Subject: Folding six-rotor cargo drone for hill farms

We equip farm-machinery dealers and transport contractors in hill country. Their customers carry fertiliser, posts and fruit crates by hand where no vehicle can go. We need a folding electric six-rotor cargo drone that lifts these loads on a sling, and we expect to take 300 a year.

It must lift 50 kg and hover with that load for at least 10 minutes. Ready to fly, with batteries but no load, it should weigh no more than 54 kg, because two people carry it from the truck. If one motor stops under full load, the pilot must still be able to bring it down under control.

Folded, it has to fit a load bed space of 1,450 x 1,000 mm, 1,050 mm high. The terraces are small, so the turning blades must stay inside a circle of 4 m. One person must be able to unfold it and to change batteries, both without tools.

Our customers already own chargers and plug-in packs: 14 lithium cells, 51.8 V, 28 Ah, 11.5 kg. A pack is 226 x 137 x 292 mm over its plug nose, and has a handle on top and its own latch. The matching socket is rated at 400 A. Please use these packs, as many as you need. Our slings have two upper legs, each ending in a wide shackle with a 6 mm pin and 24 mm between its jaws.

The drone works outdoors from 0 to 40 °C, in dust and light rain. It must hold its place to within a few centimetres over a drop point, and the pilot needs a view ahead, also at dusk.

## Design

**What the lift asks**

I size for 109.3 kg at take-off: 50 kg of load and an estimated 59.3 kg of aircraft. That is 1,072 N, or 179 N a rotor in hover. I allow 360 N a rotor at full throttle, twice the weight, so every part that carries the load must stand 2 g.

**1. Six rotors that still fold above the ground**

The propellers are 1,041 mm across. The front and rear side rotors stand 1,089 mm apart, which leaves 48 mm between tips. The next size, 43 inch (1,092 mm), would touch.

A regular hexagon needs end arms about 680 mm long. Hanging plumb from a hinge 551 mm up, their motors would end below the ground. I shorten the end arms to 520 mm and spread the side rotors to a 2,320 mm diagonal. A folded end arm's lamp then hangs 10 mm above the floor.

**2. Side arms that pass each other**

If the 860 mm side arms folded flat, front and rear would need the same space beside the frame. I roll their hinge axes 17°, so that the front arms swing back and up, and the rear arms forward and down. Their axes pass about 142 mm apart. Nylon clips on the side beams hold the parked tubes. Both blades of each propeller fold inward along the arm.

**3. A hinge locked by hand**

A latch at one side would leave the joint open opposite. Instead, a sleeve with an M60 x 3 thread closes right round it. At full throttle a side hinge carries 360 N x 0.74 m = 266 N m. The plug lies 50 mm deep in a 46 mm seat, and the sleeve covers the seat's open side. I don't count on hand torque to preload the faces, so the joint needs a proof test. Two sprung catches and 17 notches stop the sleeve from unscrewing, wherever it comes tight. On the end arms lift presses the hinge shut.

The arms are carbon tubes, 50 x 47 mm. Where the tube starts, 360 N x 0.734 m over 2,690 mm³ gives 98 MPa, before the rise at the cross pin's hole.

**4. A frame from one profile**

Two side beams and two end beams share a 60 x 30 mm aluminium extrusion. Its 5 mm flanges and one 4 mm wall take threads and bolt pull without inserts. A welded frame would soften at the corners that carry the arms. I use milled brackets, whose forks grip the beams. Two 6 mm spring pins a corner carry the arm's moment into the end beam. At an estimated 2.4 kN a pin, bearing on a 3.45 mm cheek is 2,400 / (6 x 3.45) = 116 MPa.

**5. Two packs**

Ideal hover power is 9.9 kW for six discs of 0.85 m². At an assumed 73 % overall efficiency the packs give about 13.5 kW, or 260 A. One pack holds 1.45 kWh and would last about 7 minutes, even with the aircraft 11.5 kg lighter. Two hold 2.9 kWh, and 90 % of that lasts 11.6 minutes. A third adds 11.5 kg to an aircraft that is already too heavy.

The packs stand upright at the ends of the bay, plug noses facing. Guides locate them, and the sockets float 1 mm so that the contacts take no side load. A tongue on the tail deck stops a rear pack that is turned round.

**6. Motors with room for a failure**

| A rotor | Thrust | Torque, estimated |
|---|---|---|
| Loaded hover | 179 N | 7.9 N m |
| Four carry, one stopped | 268 N | 11.9 N m |
| Full throttle | 360 N | 16 N m |

The bought outrunner is rated at 12 N m and peaks at 16. It drives the propeller directly, so there is no reducer. Its shaft runs in two ball bearings. When a motor stops, the opposite one is throttled back and the other four carry the weight. Full throttle takes about 130 A a motor from a 150 A controller. All six take 780 A, or 390 A through each 400 A socket, which leaves little.

**7. The sling hangs from the landing gear**

Two 20 mm rails run under the packs, on cross ties between the legs. Each has a hole for a sling shackle at its middle, which keeps the load centred. At 2 g a rail carries 490 N over 492 mm: 60 N m over 582 mm³ is 104 MPa. The rails therefore have a 3 mm wall, and the ties 1.5 mm.

**8. Leads, position and view**

Arm leads run inside the tubes and through the hinges. Two turns of slack give 70 mm, of which folding draws 57. Rubber grips keep that pull off the plugs. Heavy leads end in 200 A plugs under a board in the tail, with copper bars for the rotor current.

Two antennas on the front brackets feed an RTK satellite receiver. The flight controller sits on four gel pads. A camera with two lamps hangs under the nose.

**Making, at 300 a year**

- Beams: 6061 extrusion, sawn, milled at the ends, drilled. One die serves 1,200 beams a year.
- End arm bases, root flanges, hinge stubs, plugs and sleeves, and motor mounts: 6061 profiles, turned or milled.
- Corner brackets, propeller hubs and bars: milled 6061.
- Decks, bay plate, camera yoke: 5052 sheet, laser-cut and bent where needed. Hole patterns need no tool.
- Legs: 25 x 2 mm tube, bent soft at 60 mm radius and aged afterwards, because T6 would crack.
- Skids, ties, rails: sawn and drilled tube.
- Clips, guides, straps, tees: moulded PA6-GF30, with ribs and nut pockets formed in.
- Canopies and nose dish: moulded PC-ABS, with screw bosses in one piece. The flat tail floor is cut ABS sheet.
- Cable grips: cut EPDM sheet.
- Bought: motors, controllers, blades, carbon tubes, packs and sockets, electronics, lamps, fasteners, and as loose kit, not in the model yet, the six buckled straps and the ground station.

**Assembly and service**

1. Screw the brackets to the side beams and the arm bases to the end beams. Join the four.
2. Lay on the decks, fit the frame bolts and drive the spring pins.
3. Fit legs, skids and cargo frame.
4. Build each arm on the bench, then bolt and bond its stub into the frame.
5. Fit clips, power board, bay plate, guides and leads.
6. Fit electronics, then the covers.
7. Balance the propellers on the bench, screw them on and insert the packs.

A propeller comes off as a unit with four screws. The heavy plugs are reached with the tail floor off.

**Check against the brief**

- 50 kg load: met on thrust, about 2,150 N upward against 1,072 N. The hinges and the sling frame's moulded clamps still need a load test.
- 10 minutes' hover: 11.6 worked out for 15 °C at sea level, about 11.1 at 40 °C, and less with cold packs or on high ground, to be tested.
- 54 kg ready to fly: missed, at an estimated 59 kg. Without packs two people carry about 36 kg. Question to the buyer: may it be carried that way? If not, 5.3 kg must come off.
- One motor stopped: to be tested. Thrust suffices, but yaw is only partly held and torque is at the rating. It is a case for landing at once. The opposite motor can correct yaw one way only, so the flight controller's handling of this case has to be worked out before release. If it can't stop a spin, the motor mounts must be canted.
- Folded size: met, about 1,280 x 840 x 910 mm in a space of 1,450 x 1,000 x 1,050 mm. The folded end arms hang loose, and the side arms' clips hold only about 1 g sideways, so all six must be tied for the road. Six buckled straps come with it, one to tie each arm to the frame, so that none swings while it is carried or driven. They come off before the arms are unfolded. How firmly they hold the side arms on a rough road is to be tested.
- Blades inside 4 m: met, 2 x (1,160 + 520) = 3,360 mm.
- Unfolding and pack change without tools: no tool is needed, but whether hand-tight sleeves keep the hinges closed is to be tested. One person can lift a pack of 11.5 kg by its handle, but must also try holding each arm in line through its sleeve's 19 turns.
- Customers' packs and slings: both fit. The bay is drawn round the 226 x 137 x 292 mm pack, and the 20 mm rails with 6.6 mm holes take 24 mm jaws and a 6 mm pin. At full throttle a pack must give 390 A, 14 times its capacity in Ah, and any uneven sharing takes one socket past 400 A, so this is to be tested. The flight controller reads each pack's current and must still be set to ease the throttle before either reaches 400 A, which may cost peak thrust.
- Dust, rain and 40 °C: to be tested. The motors are open and need their own air flow, so the 12 N m rating wants a run on a thrust stand.
- Position hold and view at dusk: equipment fitted, to be tested. For centimetres the RTK receiver also needs corrections from the ground, so a ground station is supplied with each aircraft and sends them over the radio link.

If the buyer holds to 54 kg with the packs in, it has still to be worked out which parts can give up the 5.3 kg. The model doesn't have that change: it is at the estimated 59 kg.

design.py (build123d, millimetres) builds the pieces and their assembly, and ends with product, the parts list, where each made piece names the folder of its shop programs. Its other words: bodies: what moves as one, the first standing still; joins: how the copies of a body hold; joints: a tree, each at 0 in the pose drawn; stops: copies that meet at the end of a range; couples: gears, screws, belts and cables; followers: pushed along until they touch; springs: their two ends; cables: drawn only; order: each copy with the way it comes from, and how far; show: about six seconds of the product at work; limbs: a latch, tab or flap that bends as part of its piece; carries: the load of its use; yearly: how many are made in a year; spec: the ratings, loads, sizes and flows of such a product; drives: what moves each axis; tools: tool points with their payload; balances: it walks, flies, swims or balances. Part 1 of 4:

FILE: design.py
"""Folding six-rotor cargo drone, 50 kg class. z up, nose toward -y, +x to the aircraft's left."""

import functools
import math
from collections import namedtuple

from build123d import *


def sin(angle):
    return math.sin(math.radians(angle))


def cos(angle):
    return math.cos(math.radians(angle))


def tan(angle):
    return math.tan(math.radians(angle))


# A hole: mouth, way in, diameter, depth; "tap" is the depth of a thread whose size is d, "sink" the width of a countersink.
Bore = namedtuple("Bore", "at along d depth tap ream sink", defaults=(0, False, 0))
PITCH = {3: 0.5, 4: 0.7, 5: 0.8, 6: 1.0, 8: 1.25}
CLEAR = {3: 3.4, 4: 4.5, 5: 5.5, 6: 6.6}
UP, DOWN = (0, 0, 1), (0, 0, -1)
BOTH = (1, -1)
CORNERS = ((1, -1), (1, 1), (-1, 1), (-1, -1))
FROM_BASE = (Align.CENTER, Align.CENTER, Align.MIN)
FROM_TOP = (Align.CENTER, Align.CENTER, Align.MAX)
DRAFT = 1
WALL = 2.5  # of the covers

# ---- Rotor pattern
WHEELBASE, DIAGONAL_ANGLE = 2320, 28
AXIS_Z = 560
SWEEP, LONG_ARM = 22, 860
ROOT_X = WHEELBASE / 2 * cos(DIAGONAL_ANGLE) - LONG_ARM * cos(SWEEP)
ROOT_Y = WHEELBASE / 2 * sin(DIAGONAL_ANGLE) - LONG_ARM * sin(SWEEP)
DIHEDRAL, SHORT_ARM = 8, 520
END_Y, END_Z = 415, 579
FOLD_ROLL, SIDE_FOLD = 17, 113
END_FOLD, END_SWING = 90 + DIHEDRAL, 136.5  # a folded end arm hangs plumb; pushed further, it meets the cross tie
TUBE_D, TUBE_BORE = 50, 47
PROP_D = 1041
BLADE_SWING = (148.8, -126)  # until the leading edge meets the bar, or the trailing edge the hub

# ---- Frame
BEAM_W, BEAM_H, BEAM_WALL, BEAM_R = 30, 60, 2.5, 3
BEAM_FLANGE, THICK_WALL = 5, 4  # top and bottom, and one wall: they take a thread, or a bolt's pull without a spacer
LAND_H, LAND_R, LEAD_IN = 59, 6.5, 0.8  # the beams' ends are milled to fit the brackets' forks
BEAM_X, FRAME_Y = 154, 273
BEAM_IN, BEAM_OUT = BEAM_X - BEAM_W / 2, BEAM_X + BEAM_W / 2
BEAM_TOP = AXIS_Z + BEAM_H / 2
END_BEAM_Y = FRAME_Y - BEAM_W / 2
END_GAP = 0.4  # from an end beam's sawn end to the side beam, which stops it near enough for the pins to place it
BRACKET_H, FORK_PLAY = 66, 0.05
BRACKET_TOP, BRACKET_UNDER = AXIS_Z + BRACKET_H / 2, AXIS_Z - BRACKET_H / 2
BRACKET_NEAR, BRACKET_R = 37, 6  # from the arm's axis to the flank that faces the bay
CHEEK_X, CHEEK_Y = 94, 195
GUSSET = (30, 15)  # in the corner of the cheeks
BRACKET_POCKET = (238, 269, 32, 54, 10.5)  # from y, to y, depth, height, corner radius; it keeps clear of the arm's seat
CHEEK_SCREWS = [(x, y) for y in (208, 262) for x in (147, 161)]
END_PINS = [(104, END_BEAM_Y + 7), (128, END_BEAM_Y - 7)]  # they carry an arm's moment, 2.4 kN each
END_BOLTS = [(104, END_BEAM_Y - 7), (116, END_BEAM_Y + 2)]  # clear of the cheek's root and its outer edge, where the stress is highest
WELL_AT = (BEAM_X, 243)
CABLE_PORT_Y, CABLE_PORT_D = ROOT_Y - (ROOT_X - BEAM_OUT + THICK_WALL) * tan(SWEEP), 42
LEAD_SLOT = (42, 40, 7)  # pack leads enter a side beam: length, height, corner radius
LEAD_SHIFT, LEAD_Z, TRIM_T, TRIM_LIP = 7, 3, 1.5, 1
SHEET = 2
DECK_Z = BRACKET_TOP + SHEET
DECK_SCREWS = [(side * 64, 249) for side in BOTH]  # through spacers into the end beams
DECK_PIN_HOLE = 6.5  # the frame pins are driven flush with the decks, so that their tapers lie outside both cheeks
LIP_HALF, LIP_ROOT = BEAM_IN - 4, 2 * SHEET  # edges that are bent down between the side beams: half their length, and the outer radius
DECK_LIP_Y, DECK_LIP, DECK_EAR = 183, 20, 153  # with these and its screws the deck under the controller resonates at 240 Hz, twice the blades' highest

# ---- Arm hinge; stations run along the arm from the face that the stub bears on
SPIGOT_D, SPIGOT_L, FIT = 44, 50, 0.05
STUB_BORE = 36
SIDE_BOLT_S, END_BOLT_S = -40, -20
FITTED_HOLE = 5.1  # reamed for the M5 cross bolts, which clock the arms
STUB_STOCK_D, COLLAR_D, COLLAR_L, WAIST_D = 67, 66, 12, 58
KEEPER_S, STUB_SINK = 27, 0.2  # the screws in the waist reach into the seat and keep the cable grip in
LUG_FROM, LUG_TO, LUG_W, LUG_TOP, LUG_TURNED, LUG_CHAMFER = 38, 64, 40, 46, 52, 3
PIN_S, PIN_Y, PIN_D = 55, 36, 8
THREAD_FROM, THREAD_TO, STUB_END, STUB_NOSE_D = 72, 96, 120, 56
LOCK_D, LOCK_PITCH, LOCK_CORE, LOCK_CREST, RELIEF_D = 60, 3, 56.9, 59.9, 55.6  # M60 x 3, 6H/6g, greased
SEAT_D, SEAT_FROM = 46, 10
MOUTH_W, FORK_W, FORK_FROM, SLOT_R = 46.2, 24, 36, 5.5
TONGUE_W, TONGUE_R, TONGUE_CHAMFER, HEEL_R, HEEL_TO = 23.7, 9, 4, 28, 80
SOLE_Y, SOLE_EASE = 16.5, 6  # the tongue's inner face, and its chamfer under the leads
PLUG_FROM, PLUG_D, PLUG_BORE, PLUG_STOCK_D = 70, SEAT_D - FIT, 40, 57
PLUG_COLLAR_D, TUBE_FROM, PLUG_END, BOND_GAP = 56, 126, 186, 0.1
DOWEL_PRESS = 0.02  # the holes for the m6 pins of plug and motor mount are reamed this much under size
CROSS_PIN_S, CROSS_PIN_D = 136, 5  # pressed into the plug, flush with the tube
PIN_WAY_D, PIN_WAY_TO = 52, 140  # the sleeve clears that pin by 0.9 an end, and by 0.4 if the pin is of the greatest length
SLEEVE_FROM, SLEEVE_TO, SLEEVE_D, SLEEVE_STOCK_BORE = 66, 150, 68, 48
RIB_R, RIB_W, RIB_FROM, RIB_TO = 41, 14, 76, 116
NECK_D, NECK_FROM, NECK_TO = 60, 136, 142
SKIRT_BORE, SLEEVE_BORE, NUT_FROM, NUT_TO, NUT_RELIEF_TO = 60.4, 50.6, 73, 95, 102
SEAL_S, SEAL_CORD, SEAL_GROOVE_W, SEAL_GROOVE_D = 145, 2.5, 3.4, 54.2
LOCK_TURNS = 19
CATCH_S, CATCH_R, CATCH_T, CATCH_PIN_D, CATCH_LIFT = 99, 36.5, 3, 3, 7.4  # a thumb lever in each rib: its pivot, thickness, pin and swing
CATCH_TAIL, CATCH_TOP, CATCH_FLOOR, CATCH_SLOT = 78, 43.5, 33, 3.4
CATCH_NOSE, CATCH_TIP, CATCH_LAND, CATCH_BEVEL = (114.5, 119), 26.5, 0.8, 50  # it clicks over the notches as the sleeve is tightened
CATCH_SPRING_S, CATCH_SPRING_R, CATCH_SPRING_D, CATCH_WIRE, CATCH_COILS, CATCH_FREE = 86, (32, 39.5), 3, 0.4, 8, 9.5  # 3 N at rest, 6 N pressed
CATCH_TURNS = (Rot(0, 0, 0), Rot(180, 0, 0))  # wherever the sleeve comes tight, one of the two catches lies over the notches
NOTCHES, NOTCH_PITCH, NOTCH_FROM, NOTCH_FLOOR, NOTCH_CORNER = 17, 12, 114, 25.4, 1.1  # over more than half the stub's rim
POWER_LEAD, SIGNAL_LEAD, CORE_OFFSET, CORE_DROPS = 6.5, 3.5, 10, (0, -6.8, -12)  # an arm's three leads lie in a row beside its cross bolt
GRIP_T, GRIP_D, GRIP_PINCH, GRIP_SLIT = 8, 47.5, 0.88, 1
COIL_FROM, COIL_TO, COIL_R, COIL_TURNS = 188, 368, 19, 2  # 70 of slack inside the tube, of which folding takes 57

# ---- Root of an end arm
FLANGE_W, FLANGE_H, FLANGE_R, FLANGE_FROM, FLANGE_TO = 88, 80, 14, -41, -34
ROOT_NECK_D, PILOT_FROM = 51, -52
BASE_BORE, BASE_HALF, BASE_WEB, BASE_BOLT_RISE = 50, 28, 3, 1
PORT_Y, PORT_D = 35, 13
PORT_Z = BASE_HALF - PORT_D / 2
BASE_FROM = (FRAME_Y - END_Y) / cos(DIHEDRAL)
BASE_WINDOW = (-97, 62, 22)  # station, length, height
FLOOR_SCREWS = [(s, side * PORT_Y) for s in (-112, -68) for side in BOTH]

# ---- Motor pod; x along the arm from the motor's axis, z from the tube's axis
MOUNT_HALF, MOUNT_TAIL, MOUNT_TOP, MOUNT_PLATE = 41, -73, 32, 6
MOUNT_W, MOUNT_TAIL_W, MOUNT_NECK, MOUNT_R = 78, 54, 40, 12
RING_D, RING_CUT = 57, 19
EAR_W, EAR_DROP, SLIT, CLAMP_Z = 18, 44, 2, -35
EAR_FOOT = (30, 3)
MOUNT_BORE, MOUNT_STOCK_BORE = 50.1, 49
KEY_X, KEY_D, KEY_L = 24, 4, 10  # a pin in a slot of the tube sets the rotor's axis upright and stops the mount
CLAMP_SCREWS = (-30, 0, 30)
BAND_GAPS, BAND_GAP, BAND_GAP_TOP = (-15, 15), 8, -10
MOTOR_CIRCLE = 70  # the motor's four M4 lie inside its coils, and a driver passes beside the ring
MOTOR_SCREWS = [(x * MOTOR_CIRCLE / 2 * sin(15), y * MOTOR_CIRCLE / 2 * cos(15)) for x, y in CORNERS]
LAMP_SCREWS = [(side * 15, 27) for side in BOTH]
MOTOR_D, MOTOR_H, SHAFT_D = 110, 41, 15
BEARING_D, BEARING_W, BEARING_Z = 28, 7, (2, 26)  # 6902
STATOR_D, STATOR_BORE, STATOR_Z, STATOR_H, POST_D = 100, 72, 7, 28, 38  # the stack fills the bell's skirt up to its cooling slots
STATOR_TOP = STATOR_Z + STATOR_H
TEETH, STATOR_YOKE, WINDING_D, END_TURN = 36, 78, 97, 2  # a coil on each tooth, which stands out at both ends of the stack
POLES, AIR_GAP, BELL_BORE = 42, 0.5, 105
SPOKES, SPOKE_T = 6, 2  # they and a rim as thick carry the stack
PHASE_LEAD, PHASE_Z, PHASE_X = 4, 3, (-58, -44)  # from the controller's guard, under the skirt, to the coils' terminals
ESC_FROM, ESC_TO, ESC_W, ESC_TOP = -179, -75, 50, 52
STRAP_X, STRAP_W, STRAP_T, STRAP_EAR, STRAP_SCREW, STRAP_GAP = (-102, -150), 14, 3, 4, 32, 0.5
LEAD_HOLE_X, LEAD_HOLE_D = -126, 24
HUB_Z = MOUNT_TOP + MOTOR_H
HUB_H, HUB_R, PIVOT_R, EYE_R, LOBE_R = 13, 24, 39, 15, 17
HUB_CIRCLE = 31  # the motor's propeller flange, four M4; a driver passes beside the bar
HUB_SCREWS = [(x * HUB_CIRCLE / 2 * sin(30), y * HUB_CIRCLE / 2 * cos(30)) for x, y in CORNERS]
BELL_SCREWS = [(y, x) for x, y in HUB_SCREWS]
HUB_SINK_D, HUB_SINK = 8, 4
WASHER_T, WASHER_BORE, EYE_T = 2.5, 10.2, 12
PIVOT_D, PIVOT_PLAY, PIVOT_BORE, PIVOT_SINK = 10, 0.03, 6.2, 2.5  # each blade bolt clamps bar, sleeve and hub solid, and the blade swings on the sleeve
SPRING_WELL_D, SPRING_WELL, SPRING_GAP = 20.4, 1.35, 0.25  # two disc springs under a blade, each squeezed 0.35, press it to the bar with 220 N and carry no lift
WASHER_Z = HUB_H + SPRING_GAP  # this and the next three from the hub's underside
BLADE_Z, BAR_Z, PIVOT_Z = WASHER_Z + WASHER_T + EYE_T / 2, WASHER_Z + 2 * WASHER_T + EYE_T, HUB_H - SPRING_WELL - PIVOT_SINK
PIVOT_L = BAR_Z + PIVOT_SINK - PIVOT_Z
BAR_T, BAR_WAIST, BAR_BLEND, BAR_GROOVE = 5, 19, 12, (56, 9, 1.5)
# radius, leading edge, trailing edge, thickness, pitch angle, thickness of the edges
BLADE_ROWS = [(44, 12.5, -12.5, 11.5, 0, 8), (58, 13.5, -14.5, 11.5, 1, 7), (72, 16, -21, 11.5, 9, 4), (100, 22, -33, 10.5, 19, 1.5), (138, 28, -41, 9.5, 22, 1),
              (178, 30, -43, 8.5, 20.5, 1), (218, 28, -40, 7.5, 18.5, 1), (260, 23, -33, 6.5, 16.5, 1), (302, 20, -28, 5.6, 15, 1), (380, 17, -24, 4.3, 12.5, 1),
              (460, 13, -19, 3, 10.5, 1), (PROP_D / 2, 7, -11, 1.8, 9, 1)]

# ---- Parking clips
CLIP_Y, CLIP_T, CLIP_WEB, CLIP_RIB = 130, 14, 2.6, 2.4
CLIP_FOOT = (4, 56, 40)
CLIP_SCREWS = [(y * 18, z * 13.5) for y, z in CORNERS]
CLIP_SLANT = 15.6  # the folded tube crosses a clip at this angle, one way or the other
CLIP_SEAT, CLIP_JAW, CLIP_FIN, CLIP_MOUTH, CLIP_NAPE = 25.1, 4.4, 6, 7, 150
CLIP_OVAL = CLIP_SEAT / cos(CLIP_SLANT) - CLIP_SEAT
CLIP_WRAP, CLIP_LIP, CLIP_RAMP, CLIP_REACH = 26, 4, 30, 19  # how far the springy jaw wraps past the tube's top; its lip, lead-in and length
CLIP_ROOT, CLIP_SPRING = (-27, 14), 3.5  # where that jaw bends, from the tube's axis, and how far

# ---- Packs, their guides and the bay plate
PACK_W, PACK_T, PACK_BODY, PACK_H, HEAD_W, PACK_Z = 220, 95, 245, 292, 226, 374
HANDLE_FROM, HANDLE_TO, HANDLE_R = -5, 18, 3
HAND_WELL = (140, -19, 44.5, 30, 8)  # length, from y, to y, depth under the handle, corner radius; the fingers go in behind the handle
BAY_Y, PACK_OFFSET = 23, 139.5
GUIDE_OFFSET, GUIDE_W, GROOVE_X = 143, 30, 105
GUIDE_PLAY = 0.4  # each way; the guides are the pack's side stop
GUIDE_SCREWS = (152, 162)
GUIDE_DROP, GUIDE_TAPER, PACK_TAPER = 54, (3, 4, 10), (6, 25)  # the tapers find a pack that is held 5 off
TONGUE_GAP = 1.5  # of the tail deck to the rear pack; turned round, the pack stands 7 further back and lands on the deck
SOCKET_OFFSET, SOCKET_SCREW_X, SOCKET_BLOCK = 67, 32, (40, 20, 46)
SOCKET_FLOAT, SOCKET_LIFT = 1, 0.2  # a socket slides on the plate and follows its pack, so that the blades take no side load
BUSH_D, BUSH_BORE, BUSH_HEAD_D, BUSH_HEAD = 6, 4.2, 13, 1.5  # its screws are tight on these bushes, not on the plate
SHROUD_PLAY, SHROUD_LEAD, BLADE_LEAD = 0.6, 0.6, 0.4  # the chamfers of shroud and pocket find each other from 1.8 off
CONTACT_X, CONTACT_Y, CONTACT, SHROUD_H = (29, 37, 45), -61, (2, 14, 14), 17  # three blades a pole, each in a slot that no finger enters
LATCH_W, LATCH_Y, LATCH_T, LATCH_BITE, LATCH_WEB = 40, -81.5, 3, 2, (4, 1.5)
LATCH_SPARE = 0.8  # the hook passes the ledge by this much before the pack lands on its guides
PLATE_L, PLATE_LIP, PLATE_RELIEF = 180, 25, 3  # the lips carry the sockets
PLATE_SCREWS = [(x, BAY_Y + y) for x in (146, 162) for y in (-76, 0, 76)]

# ---- Landing gear
LEG_D, LEG_WALL, LEG_BEND, RAKE = 25, 2, 60, 18
LEG_TOP = Vector(152.5, 160, AXIS_Z - BEAM_H / 2)
SKID_X, BOOT_D, SKID_HALF = 229, 42, 184
SPLAY = math.degrees(math.atan2(SKID_X - LEG_TOP.X, LEG_TOP.Z - BOOT_D / 2))
LEG_RISE = (LEG_TOP.Z - BOOT_D / 2) / cos(SPLAY)
LEG_WAY = Vector(cos(RAKE) * sin(SPLAY), sin(RAKE), -cos(RAKE) * cos(SPLAY))
LEG_TILT = math.degrees(math.acos(-LEG_WAY.Z))
LEG_TWIST = LEG_WAY.cross(Vector(UP)).get_angle(Vector(cos(SPLAY), 0, sin(SPLAY)))
BEND_TANGENT = LEG_BEND * tan(45 + RAKE / 2)
BEND_FROM = LEG_TOP.Y + LEG_RISE * tan(RAKE) - BEND_TANGENT
SOCKET_D, SOCKET_LOBE, SOCKET_LOBE_D, SOCKET_L, SOCKET_FLOOR, SOCKET_BOLT = 31, 16.5, 14, 60, 24, 44
LEG_STRAIGHT = LEG_RISE / cos(RAKE) - BEND_TANGENT - SOCKET_FLOOR
SOCKET_SCREWS, SOCKET_BORE, LEG_WASHER = (-11, 17), 25.2, 0.8
BOOT_FROM, BOOT_UP, BOOT_BORE = 222, 10, 24
COUPLER_D, COUPLER_WAIST, COUPLER_L, COUPLER_BOLT = 35, 31, 36, 10
TIE_D, TIE_WALL, RAIL_WALL, TIE_Z, RAIL_X = 20, 1.5, 3, 268, 97
TIE_AT = LEG_TOP + LEG_WAY * ((TIE_Z - LEG_TOP.Z) / LEG_WAY.Z)
TIE_HALF, RAIL_HALF = round(TIE_AT.X - 15), round(TIE_AT.Y - 11)
TEE_WALL, TEE_GAP, TEE_BOSS_D, TEE_BOSS_H, TEE_FLANGE = 2.8, 0.1, 9, 5, 3
NUT_POCKET = (5.6, 2.5)  # across flats, depth
PEG_D, PEG_H, PEG_HOLE, LEG_PEG_HOLE, PEG_INSET = 4.6, 2, 5, 6, 10  # each tube is shut in by its tee's bolts and sits on two pegs
Tee = namedtuple("Tee", "d length branch angle screws")
LEG_TEE = Tee(LEG_D, 56, 36, math.degrees(math.asin(LEG_WAY.X)), [(-18, 19), (-18, -19), (19, -13.5), (18, 18.5)])
RAIL_TEE = Tee(TIE_D, 42, 32, 0, [(-15.5, 0), (15.5, 15.5), (15.5, -15.5)])

# ---- Canopies; y runs outward from the aircraft's centre, z from the floor
CANOPY_X, CANOPY_HEM, CANOPY_SILL, CANOPY_DRAFT, CANOPY_R = 170, 530, 596.5, 1.5, 7
NOSE_FROM, NOSE_TO = 173, 381
NOSE_PLAN = [(CANOPY_X, NOSE_FROM), (CANOPY_X, 300), (136, 360), (102, NOSE_TO), (0, NOSE_TO)]
SHOULDER, EAVE, BROW_Z, CHEEK = (76, 280, 649), (169, 286, 619), 603, (118, 374, 592)
CREST_TOP, CREST_FOOT, CREST_BROW = (35, 288, 682), (57, 288, 651), (42, NOSE_TO, 627)
BACK_Y, BACK_T, BACK_RIBS, BACK_RIB = 183, 1.6, (32, 155), 7  # the ribbed wall under the nose canopy's rear brow
NOSE_BOSSES = [(side * x, y) for side in BOTH for x, y in ((122, 292), (80, 350))]
TAIL_FROM, TAIL_TO, TAIL_TOP, TAIL_CREASE, TAIL_EDGE, TAIL_CORNER = 231, 373, 642, 319, 627, 55
TAIL_NOTCH = [(76, 220), (76, 250), (45, 281)]
TAIL_BOSSES = [(side * 100, 358) for side in BOTH]
BOSS_D, BOSS_PILOT, WELL_D = 7, 2.8, 8.4
DISH_DEPTH, COVER_GAP = 24, 1
CAMERA_S, CAMERA_DROP, YOKE_W, YOKE_L, YOKE_SCREW = -96, 36, 32, 16, 8
VENTS = [(s, side * y) for s in (-128, -110, -92) for side in BOTH for y in (75, 110)]
TAIL_LIGHT_S, TAIL_LIGHT_LEAD = -56, -49

# ---- Electronics
BOARD_Y, BOARD_SIZE, BOARD_T, BOARD_POST = 319, (270, 64), 2, 14
BOARD_Z = BRACKET_TOP + BOARD_POST
BOARD_HOLES = [(x * 130, y * 27.5) for x, y in CORNERS] + [(0, -27.5)]
PAD_FROM, PAD_PITCH, PAD_ROW, PAD_HOLE = 56.5, 14.5, 14.5, 6
PAD_X = {kind: PAD_FROM + k * PAD_PITCH for k, kind in enumerate(("end", "pack", "pack twin", "front", "rear"))}
PADS = [side * reach for side in BOTH for reach in PAD_X.values()]
BUS_L, BUS_W, BUS_T = 244, 14, 4
BULLET_D, BULLET_NOSE, BULLET_PIN, BULLET_SPRING, BULLET_BASE, BULLET_MATE, BULLET_GRIP = 12, 10, 8, 0.04, 4, 13, 14
PACK_LEAD, BEND = 8.5, 3.2
PACK_COLUMN, ARM_COLUMN = BEAM_X - 5.5, BEAM_X + 4.8  # the leads leave each end of a side beam in two columns, through a rubber grip
PACK_LEVELS = [AXIS_Z + LEAD_Z + (1.5 - k) * (PACK_LEAD + 0.3) for k in range(4)]
ARM_LEVELS = [AXIS_Z + (2.5 - k) * (POWER_LEAD + 0.3) for k in range(6)]
SIGNAL_LEVEL, GRIP_PROUD, GRIP_SQUEEZE = AXIS_Z - 19, 2, 1.5
SIGNAL_PLUG, SIGNAL_SINK, SIGNAL_Z, SIGNAL_BARB = (6, 12, 4.5), 5, 10, 0.4
SIGNAL_PORTS = [7 * (k - 3.5) for k in range(8)]
CONTROLLER_SIZE = (60, 48, 22)
GEL_W, GEL_T = 10, 6  # on four pads the controller swings at 23 Hz, and gets a fifth or less of the blades' vibration
GEL_SPOTS = [(x * 23, y * 17) for x, y in CORNERS]
DECK_WINDOW = (PAD_X["pack twin"], BOARD_Y, 74, 48)
NOSE_WINDOW = (80, 306, 54, 46)
CONTROLLER_Y, MODULE_Y, MODULE_X = 222, 206, 85
POSTS = [(x * 36, y * 27) for x, y in CORNERS]
WHIP_HOLE = (124, 222)
ANTENNA_BASE_H, COAX_Z, WHIP_OFFSET = 30, 16, 13
DOME_AT = (ROOT_X + SIDE_BOLT_S * cos(SWEEP), ROOT_Y + SIDE_BOLT_S * sin(SWEEP))


# ================================================================ shared features


def drill(holes):
    """Cuts Bores from the part that is being built."""
    cuts = []
    for hole in holes:
        plane = Plane(hole.at, z_dir=hole.along)
        cuts += [Solid.make_cylinder(hole.d / 2, hole.tap or hole.depth, plane)]
        if 0 < hole.tap < hole.depth:
            cuts += [Solid.make_cylinder((hole.d - PITCH[hole.d]) / 2, hole.depth - hole.tap, plane.offset(hole.tap))]
        if hole.sink:
            cuts += [Solid.make_cone(hole.sink / 2, 0, hole.sink / 2, plane)]
    add(cuts, mode=Mode.SUBTRACT)


def turned(profile, axis=Axis.X, mode=Mode.ADD):
    """Revolves (station, radius) points about X, or (radius, height) points about Z."""
    with BuildSketch(Plane.XY if axis == Axis.X else Plane.XZ) as section:
        Polygon(*profile, align=None)
    revolve(section.sketch, axis=axis, mode=mode)


def block(low, high, mode=Mode.ADD):
    with Locations(low):
        Box(*(b - a for a, b in zip(low, high)), align=Align.MIN, mode=mode)


def outline(points, radius=0):
    """A polygon, counter-clockwise, with its corners rounded."""
    area = sum(a[0] * b[1] - a[1] * b[0] for a, b in zip(points, points[1:] + points[:1]))
    with BuildSketch(mode=Mode.PRIVATE) as shape:
        Polygon(*(points if area > 0 else points[::-1]), align=None)
        if radius:
            fillet(shape.vertices(), radius)
    return shape.sketch


def mirrored(points):
    """Completes the +x half of an outline."""
    return points + [(-x, y) for x, y in points[::-1] if x]


def lobed(radius, reach, lobe):
    """A circle with a lobe at either side, joined by tangents."""
    angle = math.degrees(math.acos((radius - lobe) / reach))
    big, small = (radius * cos(angle), radius * sin(angle)), (reach + lobe * cos(angle), lobe * sin(angle))
    with BuildSketch(mode=Mode.PRIVATE) as shape:
        with BuildLine():
            for k in BOTH:
                ThreePointArc((-k * big[0], k * big[1]), (0, k * radius), (k * big[0], k * big[1]))
                ThreePointArc((k * small[0], k * small[1]), (k * (reach + lobe), 0), (k * small[0], -k * small[1]))
                for j in BOTH:
                    Line((k * big[0], j * big[1]), (k * small[0], j * small[1]))
        make_face()
    return shape.sketch


def post(at, d, height, way=1, mode=Mode.ADD):
    """A drafted boss or core pin that is d across at its tip "at", and grows toward its root along way * z."""
    with Locations(Plane(at, z_dir=(0, 0, way))):
        Cone(d / 2, d / 2 + height * tan(DRAFT * 0.6), height, align=FROM_BASE, mode=mode)


def ring(bore, d, height):
    with BuildPart() as part:
        Cylinder(d / 2, height, align=FROM_BASE)
        Cylinder(bore / 2, height, align=FROM_BASE, mode=Mode.SUBTRACT)
    return part.part


def tube(d, bore, length, start=None):
    with BuildPart() as part:
        with BuildSketch(Plane.YZ.offset(-length / 2 if start is None else start)):
            Circle(d / 2)
            Circle(bore / 2, mode=Mode.SUBTRACT)
        extrude(amount=length)
    return part.part


# ================================================================ where the arms stand

Arm = namedtuple("Arm", "name root hinge pod fold spin")


def arm_at(name, origin, way, roll, length, fold, spin):
    root = Location(Plane(origin, x_dir=way, z_dir=Vector(way).cross(Vector(UP).cross(Vector(way)))))
    return Arm(name, root, root * Rot(roll, 0, 0), root * Pos(length, 0, 0), fold, spin)


def side_arm(name, x, y, spin):
    roll = -y * FOLD_ROLL if x * y < 0 else 180 + y * FOLD_ROLL
    return arm_at(name, (x * ROOT_X, y * ROOT_Y, AXIS_Z), (x * cos(SWEEP), y * sin(SWEEP), 0), roll, LONG_ARM, SIDE_FOLD, spin)


def end_arm(name, y, spin):
    return arm_at(name, (0, y * END_Y, END_Z), (0, y * cos(DIHEDRAL), sin(DIHEDRAL)), 270, SHORT_ARM, END_SWING, spin)


# Neighbouring rotors must turn opposite ways, so every other propeller is of the other hand
SIDE_ARMS = [side_arm("front left", 1, -1, 1), side_arm("rear left", 1, 1, -1), side_arm("rear right", -1, 1, -1), side_arm("front right", -1, -1, 1)]
NOSE, TAIL = END_ARMS = [end_arm("nose", -1, -1), end_arm("tail", 1, 1)]
ARMS = SIDE_ARMS + END_ARMS


def point(place, *xyz):
    return (place * Pos(*xyz)).position


def way(place, *xyz):
    return point(place, *xyz) - place.position


def seat(at, out):
    """Places a screw's head or a nut on a face that looks along out."""
    return Location(Plane(at, z_dir=out))


def clip_centre():
    """Where a folded front arm crosses the plane of its clip, from the middle of the beam's outer face."""
    folded = SIDE_ARMS[0].hinge * Pos(PIN_S, PIN_Y, 0) * Rot(0, 0, SIDE_FOLD) * Pos(0, -PIN_Y, 0)
    along = way(folded, 1, 0, 0)
    at = folded.position + along * ((CLIP_Y - folded.position.Y) / along.Y)
    return at.X - BEAM_OUT, at.Z - AXIS_Z


CLIP_AT = clip_centre()
LEG_HEADING = Vector(LEG_WAY.X, LEG_WAY.Y, 0).normalized()
LEG_SCREWS = [LEG_TOP + LEG_HEADING * reach for reach in SOCKET_SCREWS]
BASE_PORTS = [(y * PORT_Y, z * PORT_Z + BASE_BOLT_RISE) for y, z in CORNERS]
BASE_BOLTS = [(x, END_Z + BASE_FROM * sin(DIHEDRAL) + z / cos(DIHEDRAL)) for x, z in BASE_PORTS]


# ================================================================ frame


def beam_section(side):
    """Over z and x, the thick wall toward side. All four beams come from one die."""
    with BuildSketch(mode=Mode.PRIVATE) as section:
        RectangleRounded(BEAM_H, BEAM_W, BEAM_R)
        with Locations((0, side * (BEAM_WALL - THICK_WALL) / 2)):
            RectangleRounded(BEAM_H - 2 * BEAM_FLANGE, BEAM_W - BEAM_WALL - THICK_WALL, BEAM_R - BEAM_WALL, mode=Mode.SUBTRACT)
    return section.sketch


SIDE_LANDS, END_LANDS = (CHEEK_Y - 1, FRAME_Y), (CHEEK_X - 1, BEAM_IN - END_GAP)


def beam_lands(start, end):
    """What is milled from top and bottom of both ends of a beam, over y and z."""
    land, near, far = LAND_H / 2, start - LAND_R, end + 4 * LAND_R
    with BuildSketch(mode=Mode.PRIVATE) as cuts:
        add(outline([(near, land), (end - LEAD_IN, land), (end + LAND_R, land - LEAD_IN - LAND_R), (far, land - LEAD_IN - LAND_R), (far, land + 3 * LAND_R), (near, land + 3 * LAND_R)]))
        fillet(cuts.vertices().filter_by(lambda corner: corner.X != end - LEAD_IN), LAND_R)
        mirror(about=Plane.XZ)
        mirror(about=Plane.YZ)
    return cuts.sketch


def beam_blank(side, lands):
    extrude(Plane.ZX * beam_section(side), amount=lands[1], both=True)
    extrude(Plane.YZ * beam_lands(*lands), amount=BEAM_W, both=True, mode=Mode.SUBTRACT)


def side_beam_holes(side):
    flange, wall = BEAM_FLANGE + 1, THICK_WALL + 1

    def upright(x, y, end, d, tap=False):
        return Bore((side * (x - BEAM_X), y, end * (LAND_H if abs(y) > CHEEK_Y else BEAM_H) / 2), (0, 0, -end), d, flange, flange * tap)

    holes = [upright(x, y, 1, 3, tap=True) for x, y in PLATE_SCREWS] + [upright(*WELL_AT, 1, 4, tap=True)]
    for end in BOTH:
        holes += [upright(x, end * y, face, 4, tap=True) for x, y in CHEEK_SCREWS for face in BOTH]
        holes += [upright(x, BAY_Y + end * GUIDE_OFFSET, 1, 4, tap=True) for x in GUIDE_SCREWS]
        holes += [upright(p.X, end * p.Y, face, d) for p in LEG_SCREWS for face, d in ((1, 10.2), (-1, CLEAR[5]))]  # the upper hole lets screw and driver in
        holes += [Bore((side * BEAM_W / 2, end * CLIP_Y + y, z), (-side, 0, 0), 4, wall, wall) for z, y in CLIP_SCREWS]
    return holes


def lead_slot_y(side):
    return BAY_Y - side * SOCKET_OFFSET + LEAD_SHIFT


def side_beam_windows(side):
    """The cable ways through the outer and the inner wall, as (wall's side, sketch over y and z)."""
    with BuildSketch(mode=Mode.PRIVATE) as ports:
        with Locations([(end * CABLE_PORT_Y, 0) for end in BOTH]):
            Circle(CABLE_PORT_D / 2)
    with BuildSketch(mode=Mode.PRIVATE) as slot:
        with Locations((lead_slot_y(side), LEAD_Z)):
            RectangleRounded(*LEAD_SLOT)
    return [(side, ports.sketch), (-side, slot.sketch)]


def side_beam(side):
    with BuildPart() as beam:
        beam_blank(side, SIDE_LANDS)
        for wall, window in side_beam_windows(side):
            extrude(Plane.YZ * window, amount=BEAM_W, dir=(wall, 0, 0), mode=Mode.SUBTRACT)
        drill(side_beam_holes(side))
    return beam.part


def make_left_beam():
    return side_beam(1)


def make_right_beam():
    return side_beam(-1)


def make_slot_grommet():
    length, height, radius = LEAD_SLOT
    with BuildPart() as grommet:
        for grow, half in ((0, BEAM_WALL / 2), (TRIM_T, BEAM_WALL / 2 + TRIM_LIP)):
            with BuildSketch(Plane.YZ.offset(half)):
                RectangleRounded(length + 2 * grow, height + 2 * grow, radius + grow)
                RectangleRounded(length - 2 * TRIM_T, height - 2 * TRIM_T, radius - TRIM_T, mode=Mode.SUBTRACT)
            extrude(amount=-TRIM_LIP if grow else -half)
        mirror(about=Plane.YZ)
    return grommet.part


def make_harness_grip():
    """A rubber bung in a side beam's end, x outward and y up. It keeps the leads off the sawn edge, pinches the heavy ones, and opens at its slits to take them."""
    columns = {PACK_COLUMN: [(z, PACK_LEAD) for z in PACK_LEVELS] + [(SIGNAL_LEVEL, SIGNAL_LEAD)], ARM_COLUMN: [(z, POWER_LEAD) for z in ARM_LEVELS]}
    with BuildPart() as grip:
        with BuildSketch():
            with Locations(((BEAM_WALL - THICK_WALL) / 2, 0)):
                RectangleRounded(BEAM_W - BEAM_WALL - THICK_WALL + GRIP_SQUEEZE, BEAM_H - 2 * BEAM_FLANGE + GRIP_SQUEEZE, 2)
            for x, leads in columns.items():
                for z, d in leads:
                    holes_in([(x - BEAM_X, z - AXIS_Z)], GRIP_PINCH * d)
                with Locations((x - BEAM_X, leads[0][0] - AXIS_Z)):
                    Rectangle(GRIP_SLIT, BEAM_H, align=(Align.CENTER, Align.MAX), mode=Mode.SUBTRACT)
        extrude(amount=GRIP_T)
    return grip.part


SPRING_PIN_D = 6  # nominal diameter: that of the drilled hole
SPRING_PIN_L = 75  # length
SPRING_PIN_WALL = 1.2  # wall thickness
SPRING_PIN_CHAMFER = 1.3  # length of the tapered ends
SPRING_PIN_SLOT = 0.72  # slot width, fitted
END_FIXINGS = ((CLEAR[5], END_BOLTS), (SPRING_PIN_D, END_PINS))
END_BEAM_HOLES = [Bore((END_BEAM_Y - y, side * x, LAND_H / 2), DOWN, d, BEAM_H) for d, places in END_FIXINGS for x, y in places for side in BOTH]
END_BEAM_HOLES += [Bore((BEAM_W / 2, x, z - AXIS_Z), (-1, 0, 0), CLEAR[5], BEAM_W + 1) for x, z in BASE_BOLTS]
END_BEAM_HOLES += [Bore((END_BEAM_Y - y, x, BEAM_H / 2), DOWN, 3, BEAM_FLANGE + 1, BEAM_FLANGE + 1) for x, y in DECK_SCREWS]


def make_end_beam():
    """Along y, like a side beam; the heads of the base bolts bear on its thick wall."""
    with BuildPart() as beam:
        beam_blank(1, END_LANDS)
        drill(END_BEAM_HOLES)
    return beam.part


def bracket_outline():
    far = (FRAME_Y - ROOT_Y) / cos(SWEEP)
    near = (ROOT_X + BRACKET_NEAR * sin(SWEEP), ROOT_Y - BRACKET_NEAR * cos(SWEEP))
    wall, inner = BEAM_OUT + FORK_PLAY, FRAME_Y - BEAM_W
    return outline([(wall, near[1] - (near[0] - wall) * tan(SWEEP)), near, (ROOT_X - far * sin(SWEEP), FRAME_Y), (CHEEK_X, FRAME_Y), (CHEEK_X, inner),
                    (BEAM_IN - GUSSET[0], inner), (BEAM_IN, inner - GUSSET[1]), (BEAM_IN, CHEEK_Y), (wall, CHEEK_Y)], BRACKET_R + 0.5)


BRACKET_HOLES = [Bore((*at, BRACKET_H / 2), DOWN, d, BRACKET_H + 1, ream=d == FITTED_HOLE)
                 for d, places in ((CLEAR[4], CHEEK_SCREWS + [WELL_AT]), *END_FIXINGS, (FITTED_HOLE, [DOME_AT])) for at in places]
FORK_HALF = LAND_H / 2 + FORK_PLAY
BRACKET_FACE = Plane((ROOT_X, ROOT_Y, 0), x_dir=(-sin(SWEEP), cos(SWEEP), 0), z_dir=(cos(SWEEP), sin(SWEEP), 0))
BRACKET_SEAT, BRACKET_WAY = SPIGOT_L + 1, 72


def make_corner_bracket():
    """One piece for all four corners: it is the same either way up. Its origin is the frame's centre."""
    y0, y1, depth, height, radius = BRACKET_POCKET
    with BuildPart() as bracket:
        extrude(bracket_outline(), amount=BRACKET_H / 2, both=True)
        fork = [(CHEEK_X, FORK_HALF + LEAD_IN), (CHEEK_X + LEAD_IN, FORK_HALF), (BEAM_OUT + FORK_PLAY, FORK_HALF)]
        extrude(Plane.XZ * outline(fork + [(x, -z) for x, z in fork[::-1]]), amount=-FRAME_Y - 1, mode=Mode.SUBTRACT)
        with BuildSketch(Plane.YZ.offset(BEAM_OUT)):
            with Locations(((y0 + y1) / 2, 0)):
                RectangleRounded(y1 - y0, height, radius)
        extrude(amount=depth, mode=Mode.SUBTRACT)
        with Locations(BRACKET_FACE):
            Cylinder(SPIGOT_D / 2, BRACKET_SEAT, align=FROM_TOP, mode=Mode.SUBTRACT)
            Cylinder(STUB_BORE / 2, BRACKET_WAY, align=FROM_TOP, mode=Mode.SUBTRACT)
            Cone(SPIGOT_D / 2, SPIGOT_D / 2 + 0.6, 0.6, align=FROM_TOP, mode=Mode.SUBTRACT)
        drill(BRACKET_HOLES)
    return bracket.part


def base_section():
    with BuildSketch(mode=Mode.PRIVATE) as section:
        Circle(BASE_HALF - 0.2)
        with Locations([(0, side * (BASE_HALF - BASE_WEB / 2)) for side in BOTH]):
            Rectangle(2 * PORT_Y, BASE_WEB)
        for y, z in CORNERS:
            with Locations((y * PORT_Y, z * PORT_Z)):
                RectangleRounded(PORT_D, PORT_D, 4)
            add(outline([(y * 20, z * 13), (y * PORT_Y, z * (PORT_Z - 4)), (y * PORT_Y, z * (PORT_Z - 1)), (y * 19, z * 16)]))
        Circle(BASE_BORE / 2, mode=Mode.SUBTRACT)
    return section.sketch


BASE_NORMAL = (cos(DIHEDRAL), 0, -sin(DIHEDRAL))
BASE_HOLES = [Bore((FLANGE_FROM, y * PORT_Y, z * PORT_Z), (-1, 0, 0), 5, 18, 15) for y, z in CORNERS]
BASE_HOLES += [Bore((BASE_FROM + z * tan(DIHEDRAL), y, z), BASE_NORMAL, 5, 15, 12) for y, z in BASE_PORTS]
BASE_HOLES += [Bore((s, y, -BASE_HALF), UP, 4, 15, 15) for s, y in FLOOR_SCREWS]


def make_arm_base():
    """An extrusion, sawn off at the end arm's dihedral."""
    station, length, height = BASE_WINDOW
    with BuildPart() as base:
        extrude(Plane.YZ.offset(FLANGE_FROM) * base_section(), amount=-BASE_FROM, dir=(-1, 0, 0))
        split(bisect_by=Plane((BASE_FROM, 0, 0), z_dir=BASE_NORMAL))
        with BuildSketch(Plane.XZ):
            with Locations((station, 0)):
                SlotOverall(length, height)
        extrude(amount=FLANGE_W, both=True, mode=Mode.SUBTRACT)
        drill(BASE_HOLES)
    return base.part


def flange_section():
    with BuildSketch(mode=Mode.PRIVATE) as section:
        RectangleRounded(FLANGE_W, FLANGE_H, FLANGE_R)
        Circle(SPIGOT_D / 2 - 1, mode=Mode.SUBTRACT)
    return section.sketch


PILOT_R = (BASE_BORE - 0.6) / 2
FLANGE_NECK = [(0, ROOT_NECK_D / 2 - 0.5), (-0.5, ROOT_NECK_D / 2), (FLANGE_TO, ROOT_NECK_D / 2), (FLANGE_TO, FLANGE_W * 0.65)]
FLANGE_PILOT = [(PILOT_FROM, PILOT_R - 0.6), (PILOT_FROM + 0.6, PILOT_R), (FLANGE_FROM, PILOT_R), (FLANGE_FROM, FLANGE_W * 0.65)]
FLANGE_BORE = [(0, SPIGOT_D / 2 + 0.6), (-0.6, SPIGOT_D / 2), (PILOT_FROM, SPIGOT_D / 2)]
FLANGE_HOLES = [Bore((FLANGE_TO, y * PORT_Y, z * PORT_Z), (-1, 0, 0), CLEAR[5], FLANGE_TO - FLANGE_FROM + 1) for y, z in CORNERS]
FLANGE_HOLES += [Bore((END_BOLT_S, ROOT_NECK_D / 2, 0), (0, -1, 0), FITTED_HOLE, ROOT_NECK_D + 1, ream=True)]


def make_root_flange():
    with BuildPart() as flange:
        extrude(Plane.YZ * flange_section(), amount=PILOT_FROM)
        turned(FLANGE_NECK + FLANGE_PILOT[::-1] + FLANGE_BORE[::-1], mode=Mode.INTERSECT)
        drill(FLANGE_HOLES)
    return flange.part


def holes_in(places, d):
    with Locations(places):
        Circle(d / 2, mode=Mode.SUBTRACT)


def bent_lip(edge, out, depth):
    """The edge of a sheet that lies on z = 0, bent down; its outer face is at y = edge and looks toward out."""
    with BuildSketch(Plane.YZ) as section:
        with Locations((edge - out * LIP_ROOT, -SHEET)):
            Circle(LIP_ROOT)
            Circle(SHEET, mode=Mode.SUBTRACT)
            Rectangle(LIP_ROOT, LIP_ROOT, align=(Align.MIN if out > 0 else Align.MAX, Align.MIN), mode=Mode.INTERSECT)
        with Locations((edge - out * SHEET / 2, -SHEET)):
            Rectangle(SHEET, depth - LIP_ROOT, align=(Align.CENTER, Align.MAX))
    extrude(section.sketch, amount=LIP_HALF, both=True)

def deck_plan(edge, window, small_holes):
    x, y, w, h = window
    with BuildSketch(mode=Mode.PRIVATE) as plan:
        add(outline(mirrored(edge), 4))
        with Locations([(side * x, y) for side in BOTH]):
            RectangleRounded(w, h, 6, mode=Mode.SUBTRACT)
        for places, d in ((END_BOLTS, CLEAR[5]), (END_PINS, DECK_PIN_HOLE)):
            holes_in([(side * x, y) for x, y in places for side in BOTH], d)
        for places, d in [(DECK_SCREWS, CLEAR[3])] + small_holes:
            holes_in(places, d)
    return plan.sketch


EAR_SCREWS = [(side * CHEEK_SCREWS[0][0], CHEEK_SCREWS[0][1]) for side in BOTH]  # two of the cheek screws also hold the nose deck's ears


def nose_deck_plan():
    return deck_plan([(DECK_EAR, DECK_LIP_Y + LIP_ROOT), (DECK_EAR, 220), (BEAM_IN - 3, 237), (BEAM_IN - 3, 315), (98, 362), (44, 362), (44, 304)], NOSE_WINDOW,
                     [(NOSE_BOSSES, 4), (EAR_SCREWS, CLEAR[4]), ([(x, CONTROLLER_Y + y) for x, y in POSTS], CLEAR[3]),
                      ([(side * WHIP_HOLE[0], WHIP_HOLE[1]) for side in BOTH], RUBBER_GROMMET_HOLE)])


def make_nose_deck():
    with BuildPart() as deck:
        extrude(nose_deck_plan(), amount=SHEET)
        bent_lip(DECK_LIP_Y, -1, DECK_LIP)
    return deck.part


def make_tail_deck():
    tongue = [(TAIL_NOTCH[0][0], y) for y in (BAY_Y + PACK_OFFSET + PACK_T / 2 + TONGUE_GAP, TAIL_FROM - 2)]
    with BuildPart() as deck:
        extrude(deck_plan(tongue + [(BEAM_IN - 1, TAIL_FROM - 2), (BEAM_IN - 1, 352), (118, 365), (44, 365), (44, 304)], DECK_WINDOW,
                          [(TAIL_BOSSES, 4), ([(x, BOARD_Y + y) for x, y in BOARD_HOLES], 4.2)]), amount=SHEET)
    return deck.part


def bay_plate_plan():
    with BuildSketch(mode=Mode.PRIVATE) as plan:
        RectangleRounded(2 * BEAM_OUT, PLATE_L, 3)
        with Locations([(0, end * PLATE_L / 2) for end in BOTH]):
            Rectangle(2 * LIP_HALF, 2 * LIP_ROOT, mode=Mode.SUBTRACT)
        with Locations([(x * (LIP_HALF + PLATE_RELIEF / 2), y * PLATE_L / 2) for x, y in CORNERS]):
            SlotCenterToCenter(2 * LIP_ROOT + SHEET, PLATE_RELIEF, rotation=90, mode=Mode.SUBTRACT)
        holes_in([(side * x, y - BAY_Y) for x, y in PLATE_SCREWS for side in BOTH], CLEAR[3])
        holes_in([(x * SOCKET_SCREW_X, y * SOCKET_OFFSET) for x, y in CORNERS], BUSH_D + 2 * SOCKET_FLOAT)
        with Locations([(0, end * SOCKET_OFFSET) for end in BOTH]):
            RectangleRounded(*(size + 2 * SOCKET_FLOAT + 1 for size in SOCKET_BLOCK[:2]), 1, mode=Mode.SUBTRACT)
    return plan.sketch


def make_bay_plate():
    with BuildPart() as plate:
        extrude(bay_plate_plan(), amount=SHEET)
        for end in BOTH:
            bent_lip(end * PLATE_L / 2, end, PLATE_LIP)
    return plate.part


BUSH_L = BUSH_HEAD + SHEET + SOCKET_LIFT
BUSH_OUTSIDE = [(BUSH_L, BUSH_D / 2 - 0.2), (BUSH_L - 0.2, BUSH_D / 2), (BUSH_HEAD, BUSH_D / 2), (BUSH_HEAD, BUSH_HEAD_D / 2), (0, BUSH_HEAD_D / 2)]


def make_socket_bush():
    with BuildPart() as bush:
        turned([(radius, z) for z, radius in BUSH_OUTSIDE] + [(BUSH_BORE / 2, 0), (BUSH_BORE / 2, BUSH_L)], Axis.Z)
    return bush.part


def make_receiver_platform():
    with BuildPart() as plate:
        with BuildSketch():
            RectangleRounded(2 * abs(POSTS[0][0]) + 12, 2 * abs(POSTS[0][1]) + 12, 6)
            holes_in(POSTS, CLEAR[3])
        extrude(amount=SHEET)
    return plate.part


# ================================================================ arm hinge: x along the arm, it folds toward +y about z


def stub_section():
    with BuildSketch(mode=Mode.PRIVATE) as section:
        Circle(STUB_STOCK_D / 2)
        with Locations((LUG_TOP / 2, 0)):
            RectangleRounded(LUG_TOP, LUG_W, 3)
        Circle(STUB_BORE / 2 - 1, mode=Mode.SUBTRACT)
    return section.sketch


SPIGOT_R = (SPIGOT_D - FIT) / 2
STUB_ROOT = [(-SPIGOT_L, SPIGOT_R - 0.8), (0.8 - SPIGOT_L, SPIGOT_R), (0, SPIGOT_R), (0, COLLAR_D / 2 - 0.8), (0.8, COLLAR_D / 2),
             (LUG_FROM, COLLAR_D / 2), (LUG_FROM, LUG_TURNED - 3 * LUG_CHAMFER), (LUG_FROM + LUG_CHAMFER, LUG_TURNED)]
STUB_NOSE = [(STUB_END, STUB_NOSE_D / 2 - 1), (STUB_END - 1, STUB_NOSE_D / 2), (THREAD_TO, STUB_NOSE_D / 2), (THREAD_TO - 2, LOCK_D / 2), (LUG_TO, LOCK_D / 2),
             (LUG_TO, LUG_TURNED - 3 * LUG_CHAMFER), (LUG_TO - LUG_CHAMFER, LUG_TURNED)]
STUB_WAIST = [(COLLAR_L, COLLAR_D / 2), (COLLAR_L, WAIST_D / 2), (LUG_FROM, WAIST_D / 2), (LUG_FROM, COLLAR_D / 2)]
STUB_RELIEF = [(LUG_TO, LOCK_D / 2), (LUG_TO, RELIEF_D / 2), (THREAD_FROM, RELIEF_D / 2), (THREAD_FROM, LOCK_D / 2)]
STUB_SEAT = [(STUB_END, SEAT_D / 2 + 0.6), (STUB_END - 0.6, SEAT_D / 2), (SEAT_FROM, SEAT_D / 2), (SEAT_FROM, STUB_BORE / 2 - 1)]
STUB_WAY = [(-SPIGOT_L, STUB_BORE / 2 + 0.8), (0.8 - SPIGOT_L, STUB_BORE / 2), (SEAT_FROM, STUB_BORE / 2)]
STUB_SLOTS = [(LUG_TO, MOUTH_W, 0), (FORK_FROM, FORK_W, 15)]  # from which station, how wide, down to which y
STUB_HOLES = [Bore((PIN_S, PIN_Y, LUG_W / 2), DOWN, PIN_D, LUG_W + 1, ream=True)]
STUB_HOLES += [Bore((s, SPIGOT_D / 2 * sin(roll), SPIGOT_D / 2 * cos(roll)), (0, -sin(roll), -cos(roll)), FITTED_HOLE, SPIGOT_D + 1, ream=True)
               for s, roll in ((SIDE_BOLT_S, FOLD_ROLL), (SIDE_BOLT_S, -FOLD_ROLL), (END_BOLT_S, 0))]
SUNK_HEAD_D = 6.72  # ISO 10642 M3
STUB_SCREWS = [Bore(Vector(s, 0, 0) + Vector(out) * d / 2, -Vector(out), 3, depth, tap, sink=SUNK_HEAD_D + 2 * STUB_SINK)
               for s, d, depth, tap, ways in ((COLLAR_L / 2, COLLAR_D, 11, 9.5, (UP, DOWN, (0, -1, 0))), (KEEPER_S, WAIST_D, 7, 7, (UP, DOWN))) for out in ways]
NOTCH_ANGLES = [NOTCH_PITCH * (k - (NOTCHES - 1) / 2) for k in range(NOTCHES)]


def stub_notch():
    """The middle one of the catches' notches, over y and z."""
    with BuildSketch(mode=Mode.PRIVATE) as notch:
        with Locations((-NOTCH_FLOOR - CATCH_SLOT, 0)):
            RectangleRounded(2 * CATCH_SLOT, CATCH_SLOT, NOTCH_CORNER)
    return notch.sketch


def make_hinge_stub():
    """The fixed half. Its threaded end is open to one side, where the plug swings out."""
    with BuildPart() as stub:
        extrude(Plane.YZ.offset(-SPIGOT_L) * stub_section(), amount=SPIGOT_L + STUB_END)
        turned(STUB_ROOT + STUB_NOSE[::-1] + STUB_SEAT[:-1] + STUB_WAY[::-1], mode=Mode.INTERSECT)
        for recess in (STUB_WAIST, STUB_RELIEF):
            turned(recess, mode=Mode.SUBTRACT)
        for start, width, floor in STUB_SLOTS:
            with BuildSketch(Plane.XZ.offset(-floor)):
                with Locations((start + STUB_END / 2, 0)):
                    RectangleRounded(STUB_END, width, SLOT_R)
            extrude(amount=-LUG_TOP - 1, mode=Mode.SUBTRACT)
        with BuildSketch(Plane.YZ.offset(NOTCH_FROM)):
            with Locations([Rot(0, 0, angle) for angle in NOTCH_ANGLES]):
                add(stub_notch())
        extrude(amount=STUB_END - NOTCH_FROM, mode=Mode.SUBTRACT)
        drill(STUB_HOLES + STUB_SCREWS)
    return stub.part


def plug_section():
    with BuildSketch(mode=Mode.PRIVATE) as section:
        Circle(PLUG_STOCK_D / 2)
        Circle(PLUG_BORE / 2, mode=Mode.SUBTRACT)
        with Locations(((SOLE_Y + LUG_TOP) / 2, 0)):
            Rectangle(LUG_TOP - SOLE_Y, TONGUE_W)
    return section.sketch


TONGUE_FROM, TONGUE_TOP, BOND_R = PIN_S - TONGUE_R, PIN_Y + TONGUE_R, TUBE_BORE / 2 - BOND_GAP
PLUG_TONGUE = [(TONGUE_FROM, TONGUE_TOP - TONGUE_CHAMFER), (TONGUE_FROM + TONGUE_CHAMFER, TONGUE_TOP), (LUG_TO + 1, TONGUE_TOP)]
PLUG_EASE = [(TONGUE_FROM, SOLE_Y + SOLE_EASE), (TONGUE_FROM + SOLE_EASE + 1, SOLE_Y - 1)]
PLUG_NOSE = [(LUG_TO, TONGUE_TOP), (LUG_TO, HEEL_R), (HEEL_TO, HEEL_R), (HEEL_TO, PLUG_D / 2), (STUB_END, PLUG_D / 2), (STUB_END, PLUG_COLLAR_D / 2)]
PLUG_SPIGOT = [(PLUG_END, BOND_R - 1), (PLUG_END - 1, BOND_R), (TUBE_FROM, BOND_R), (TUBE_FROM, PLUG_COLLAR_D / 2), (STUB_END, PLUG_COLLAR_D / 2)]
PLUG_HOLES = [Bore((PIN_S, PIN_Y, TONGUE_W / 2), DOWN, PIN_D + 0.1, TONGUE_W + 1, ream=True),
              Bore((CROSS_PIN_S, 0, BOND_R), DOWN, CROSS_PIN_D - DOWEL_PRESS, 2 * BOND_R + 1, ream=True)]


def plug_tongue():
    return outline([(y, side * TONGUE_W / 2) for y, side in ((TONGUE_W / 2, 1), (TONGUE_W / 2, -1), (LUG_TOP, -1), (LUG_TOP, 1))])


def plug_heel():
    with BuildSketch(mode=Mode.PRIVATE) as heel:
        Circle(PLUG_D / 2)
        add(plug_tongue())
        fillet(heel.vertices().filter_by_position(Axis.X, 0, PLUG_D / 2), SLOT_R)
    return heel.sketch


def make_hinge_plug():
    """The moving half, bonded and pinned in the arm tube."""
    with BuildPart() as plug:
        extrude(Plane.YZ.offset(TONGUE_FROM) * plug_section(), amount=PLUG_END - TONGUE_FROM)
        turned(PLUG_EASE[::-1] + PLUG_TONGUE[:-1] + PLUG_NOSE + PLUG_SPIGOT[-2::-1] + [(PLUG_END, SOLE_Y - 1)], mode=Mode.INTERSECT)
        for start, end, kept in ((TONGUE_FROM, PLUG_FROM, plug_tongue()), (PLUG_FROM, HEEL_TO, plug_heel())):
            with BuildSketch(Plane.YZ.offset(start)):
                Circle(HEEL_R + 1)
                add(kept, mode=Mode.SUBTRACT)
            extrude(amount=end - start, mode=Mode.SUBTRACT)
        drill(PLUG_HOLES)
    return plug.part


def make_cable_grip():
    """A rubber bung on the stub's shoulder: it pinches the leads, so that folding doesn't pull at their plugs. It opens at its slit to take them."""
    with BuildPart() as grip:
        Cylinder(GRIP_D / 2, GRIP_T, align=FROM_BASE)
        drill([Bore((CORE_OFFSET, drop, 0), UP, GRIP_PINCH * d, GRIP_T) for d, drop in zip((POWER_LEAD, POWER_LEAD, SIGNAL_LEAD), CORE_DROPS)])
        block((CORE_OFFSET - GRIP_SLIT / 2, CORE_DROPS[-1], 0), (CORE_OFFSET + GRIP_SLIT / 2, GRIP_D, GRIP_T), Mode.SUBTRACT)
    return grip.part


def sleeve_section():
    with BuildSketch(mode=Mode.PRIVATE) as section:
        Circle(SLEEVE_D / 2)
        RectangleRounded(2 * RIB_R, RIB_W, 3)
        Circle(SLEEVE_STOCK_BORE / 2, mode=Mode.SUBTRACT)
    return section.sketch


SKIRT_R = SLEEVE_D / 2 - 0.3
SLEEVE_SKIRT = [(SLEEVE_FROM, SKIRT_R - 0.6), (SLEEVE_FROM + 0.6, SKIRT_R), (RIB_FROM - 4, SKIRT_R), (RIB_FROM, RIB_R + 1)]
SLEEVE_NECK = [(RIB_TO, RIB_R + 1), (TUBE_FROM, SKIRT_R), (NECK_FROM, NECK_D / 2), (NECK_TO, NECK_D / 2), (NECK_TO, RIB_R + 1)]
SLEEVE_INSIDE = [(SLEEVE_FROM, SKIRT_BORE / 2 + 0.8), (SLEEVE_FROM + 0.8, SKIRT_BORE / 2), (NUT_FROM, SKIRT_BORE / 2), (NUT_FROM, LOCK_D / 2), (NUT_TO, LOCK_D / 2),
                 (NUT_TO, SKIRT_BORE / 2), (NUT_RELIEF_TO, SKIRT_BORE / 2), (NUT_RELIEF_TO, LOCK_CORE / 2), (TUBE_FROM, LOCK_CORE / 2),
                 (TUBE_FROM, PIN_WAY_D / 2), (PIN_WAY_TO, PIN_WAY_D / 2), (PIN_WAY_TO + 1, SLEEVE_BORE / 2), (SLEEVE_TO, SLEEVE_BORE / 2)]


CATCH_WAYS = [(CATCH_TAIL - CATCH_SLOT, CATCH_FLOOR), (CATCH_NOSE[0] - 2, LOCK_CORE / 2 - 0.5)]  # slot and window: from which station, down to which radius
CATCH_WAY_TO = CATCH_NOSE[1] + CATCH_SLOT
CATCH_PIN_HOLES = [Bore((CATCH_S, side * CATCH_R, RIB_W / 2), DOWN, CATCH_PIN_D, RIB_W + 1, ream=True) for side in BOTH]
SPRING_SEATS = [Bore((CATCH_SPRING_S, side * CATCH_FLOOR, 0), (0, -side, 0), CATCH_SPRING_D + 0.2, CATCH_FLOOR - CATCH_SPRING_R[0]) for side in BOTH]


def catch_way(start):
    """Over x and z."""
    with BuildSketch(mode=Mode.PRIVATE) as slot:
        with Locations(((start + CATCH_WAY_TO) / 2, 0)):
            SlotOverall(CATCH_WAY_TO - start, CATCH_SLOT)
    return slot.sketch


def make_lock_sleeve():
    """Screws onto the stub; its shoulder draws the plug's collar against the stub's end."""
    with BuildPart() as sleeve:
        extrude(Plane.YZ.offset(SLEEVE_FROM) * sleeve_section(), amount=SLEEVE_TO - SLEEVE_FROM)
        turned(SLEEVE_SKIRT + SLEEVE_NECK + [(SLEEVE_TO, RIB_R + 1)] + SLEEVE_INSIDE[::-1], mode=Mode.INTERSECT)
        with Locations(Plane.YZ.offset(SEAL_S)):
            Cylinder(SEAL_GROOVE_D / 2, SEAL_GROOVE_W, mode=Mode.SUBTRACT)
        for start, floor in CATCH_WAYS:
            for side in BOTH:
                extrude(Plane.XZ.offset(side * floor) * catch_way(start), amount=side * RIB_R, mode=Mode.SUBTRACT)
        drill(CATCH_PIN_HOLES + SPRING_SEATS)
    return sleeve.part


CATCH_HOLE = Bore((CATCH_S, -CATCH_R, CATCH_T), DOWN, CATCH_PIN_D + 0.1, CATCH_T + 1)
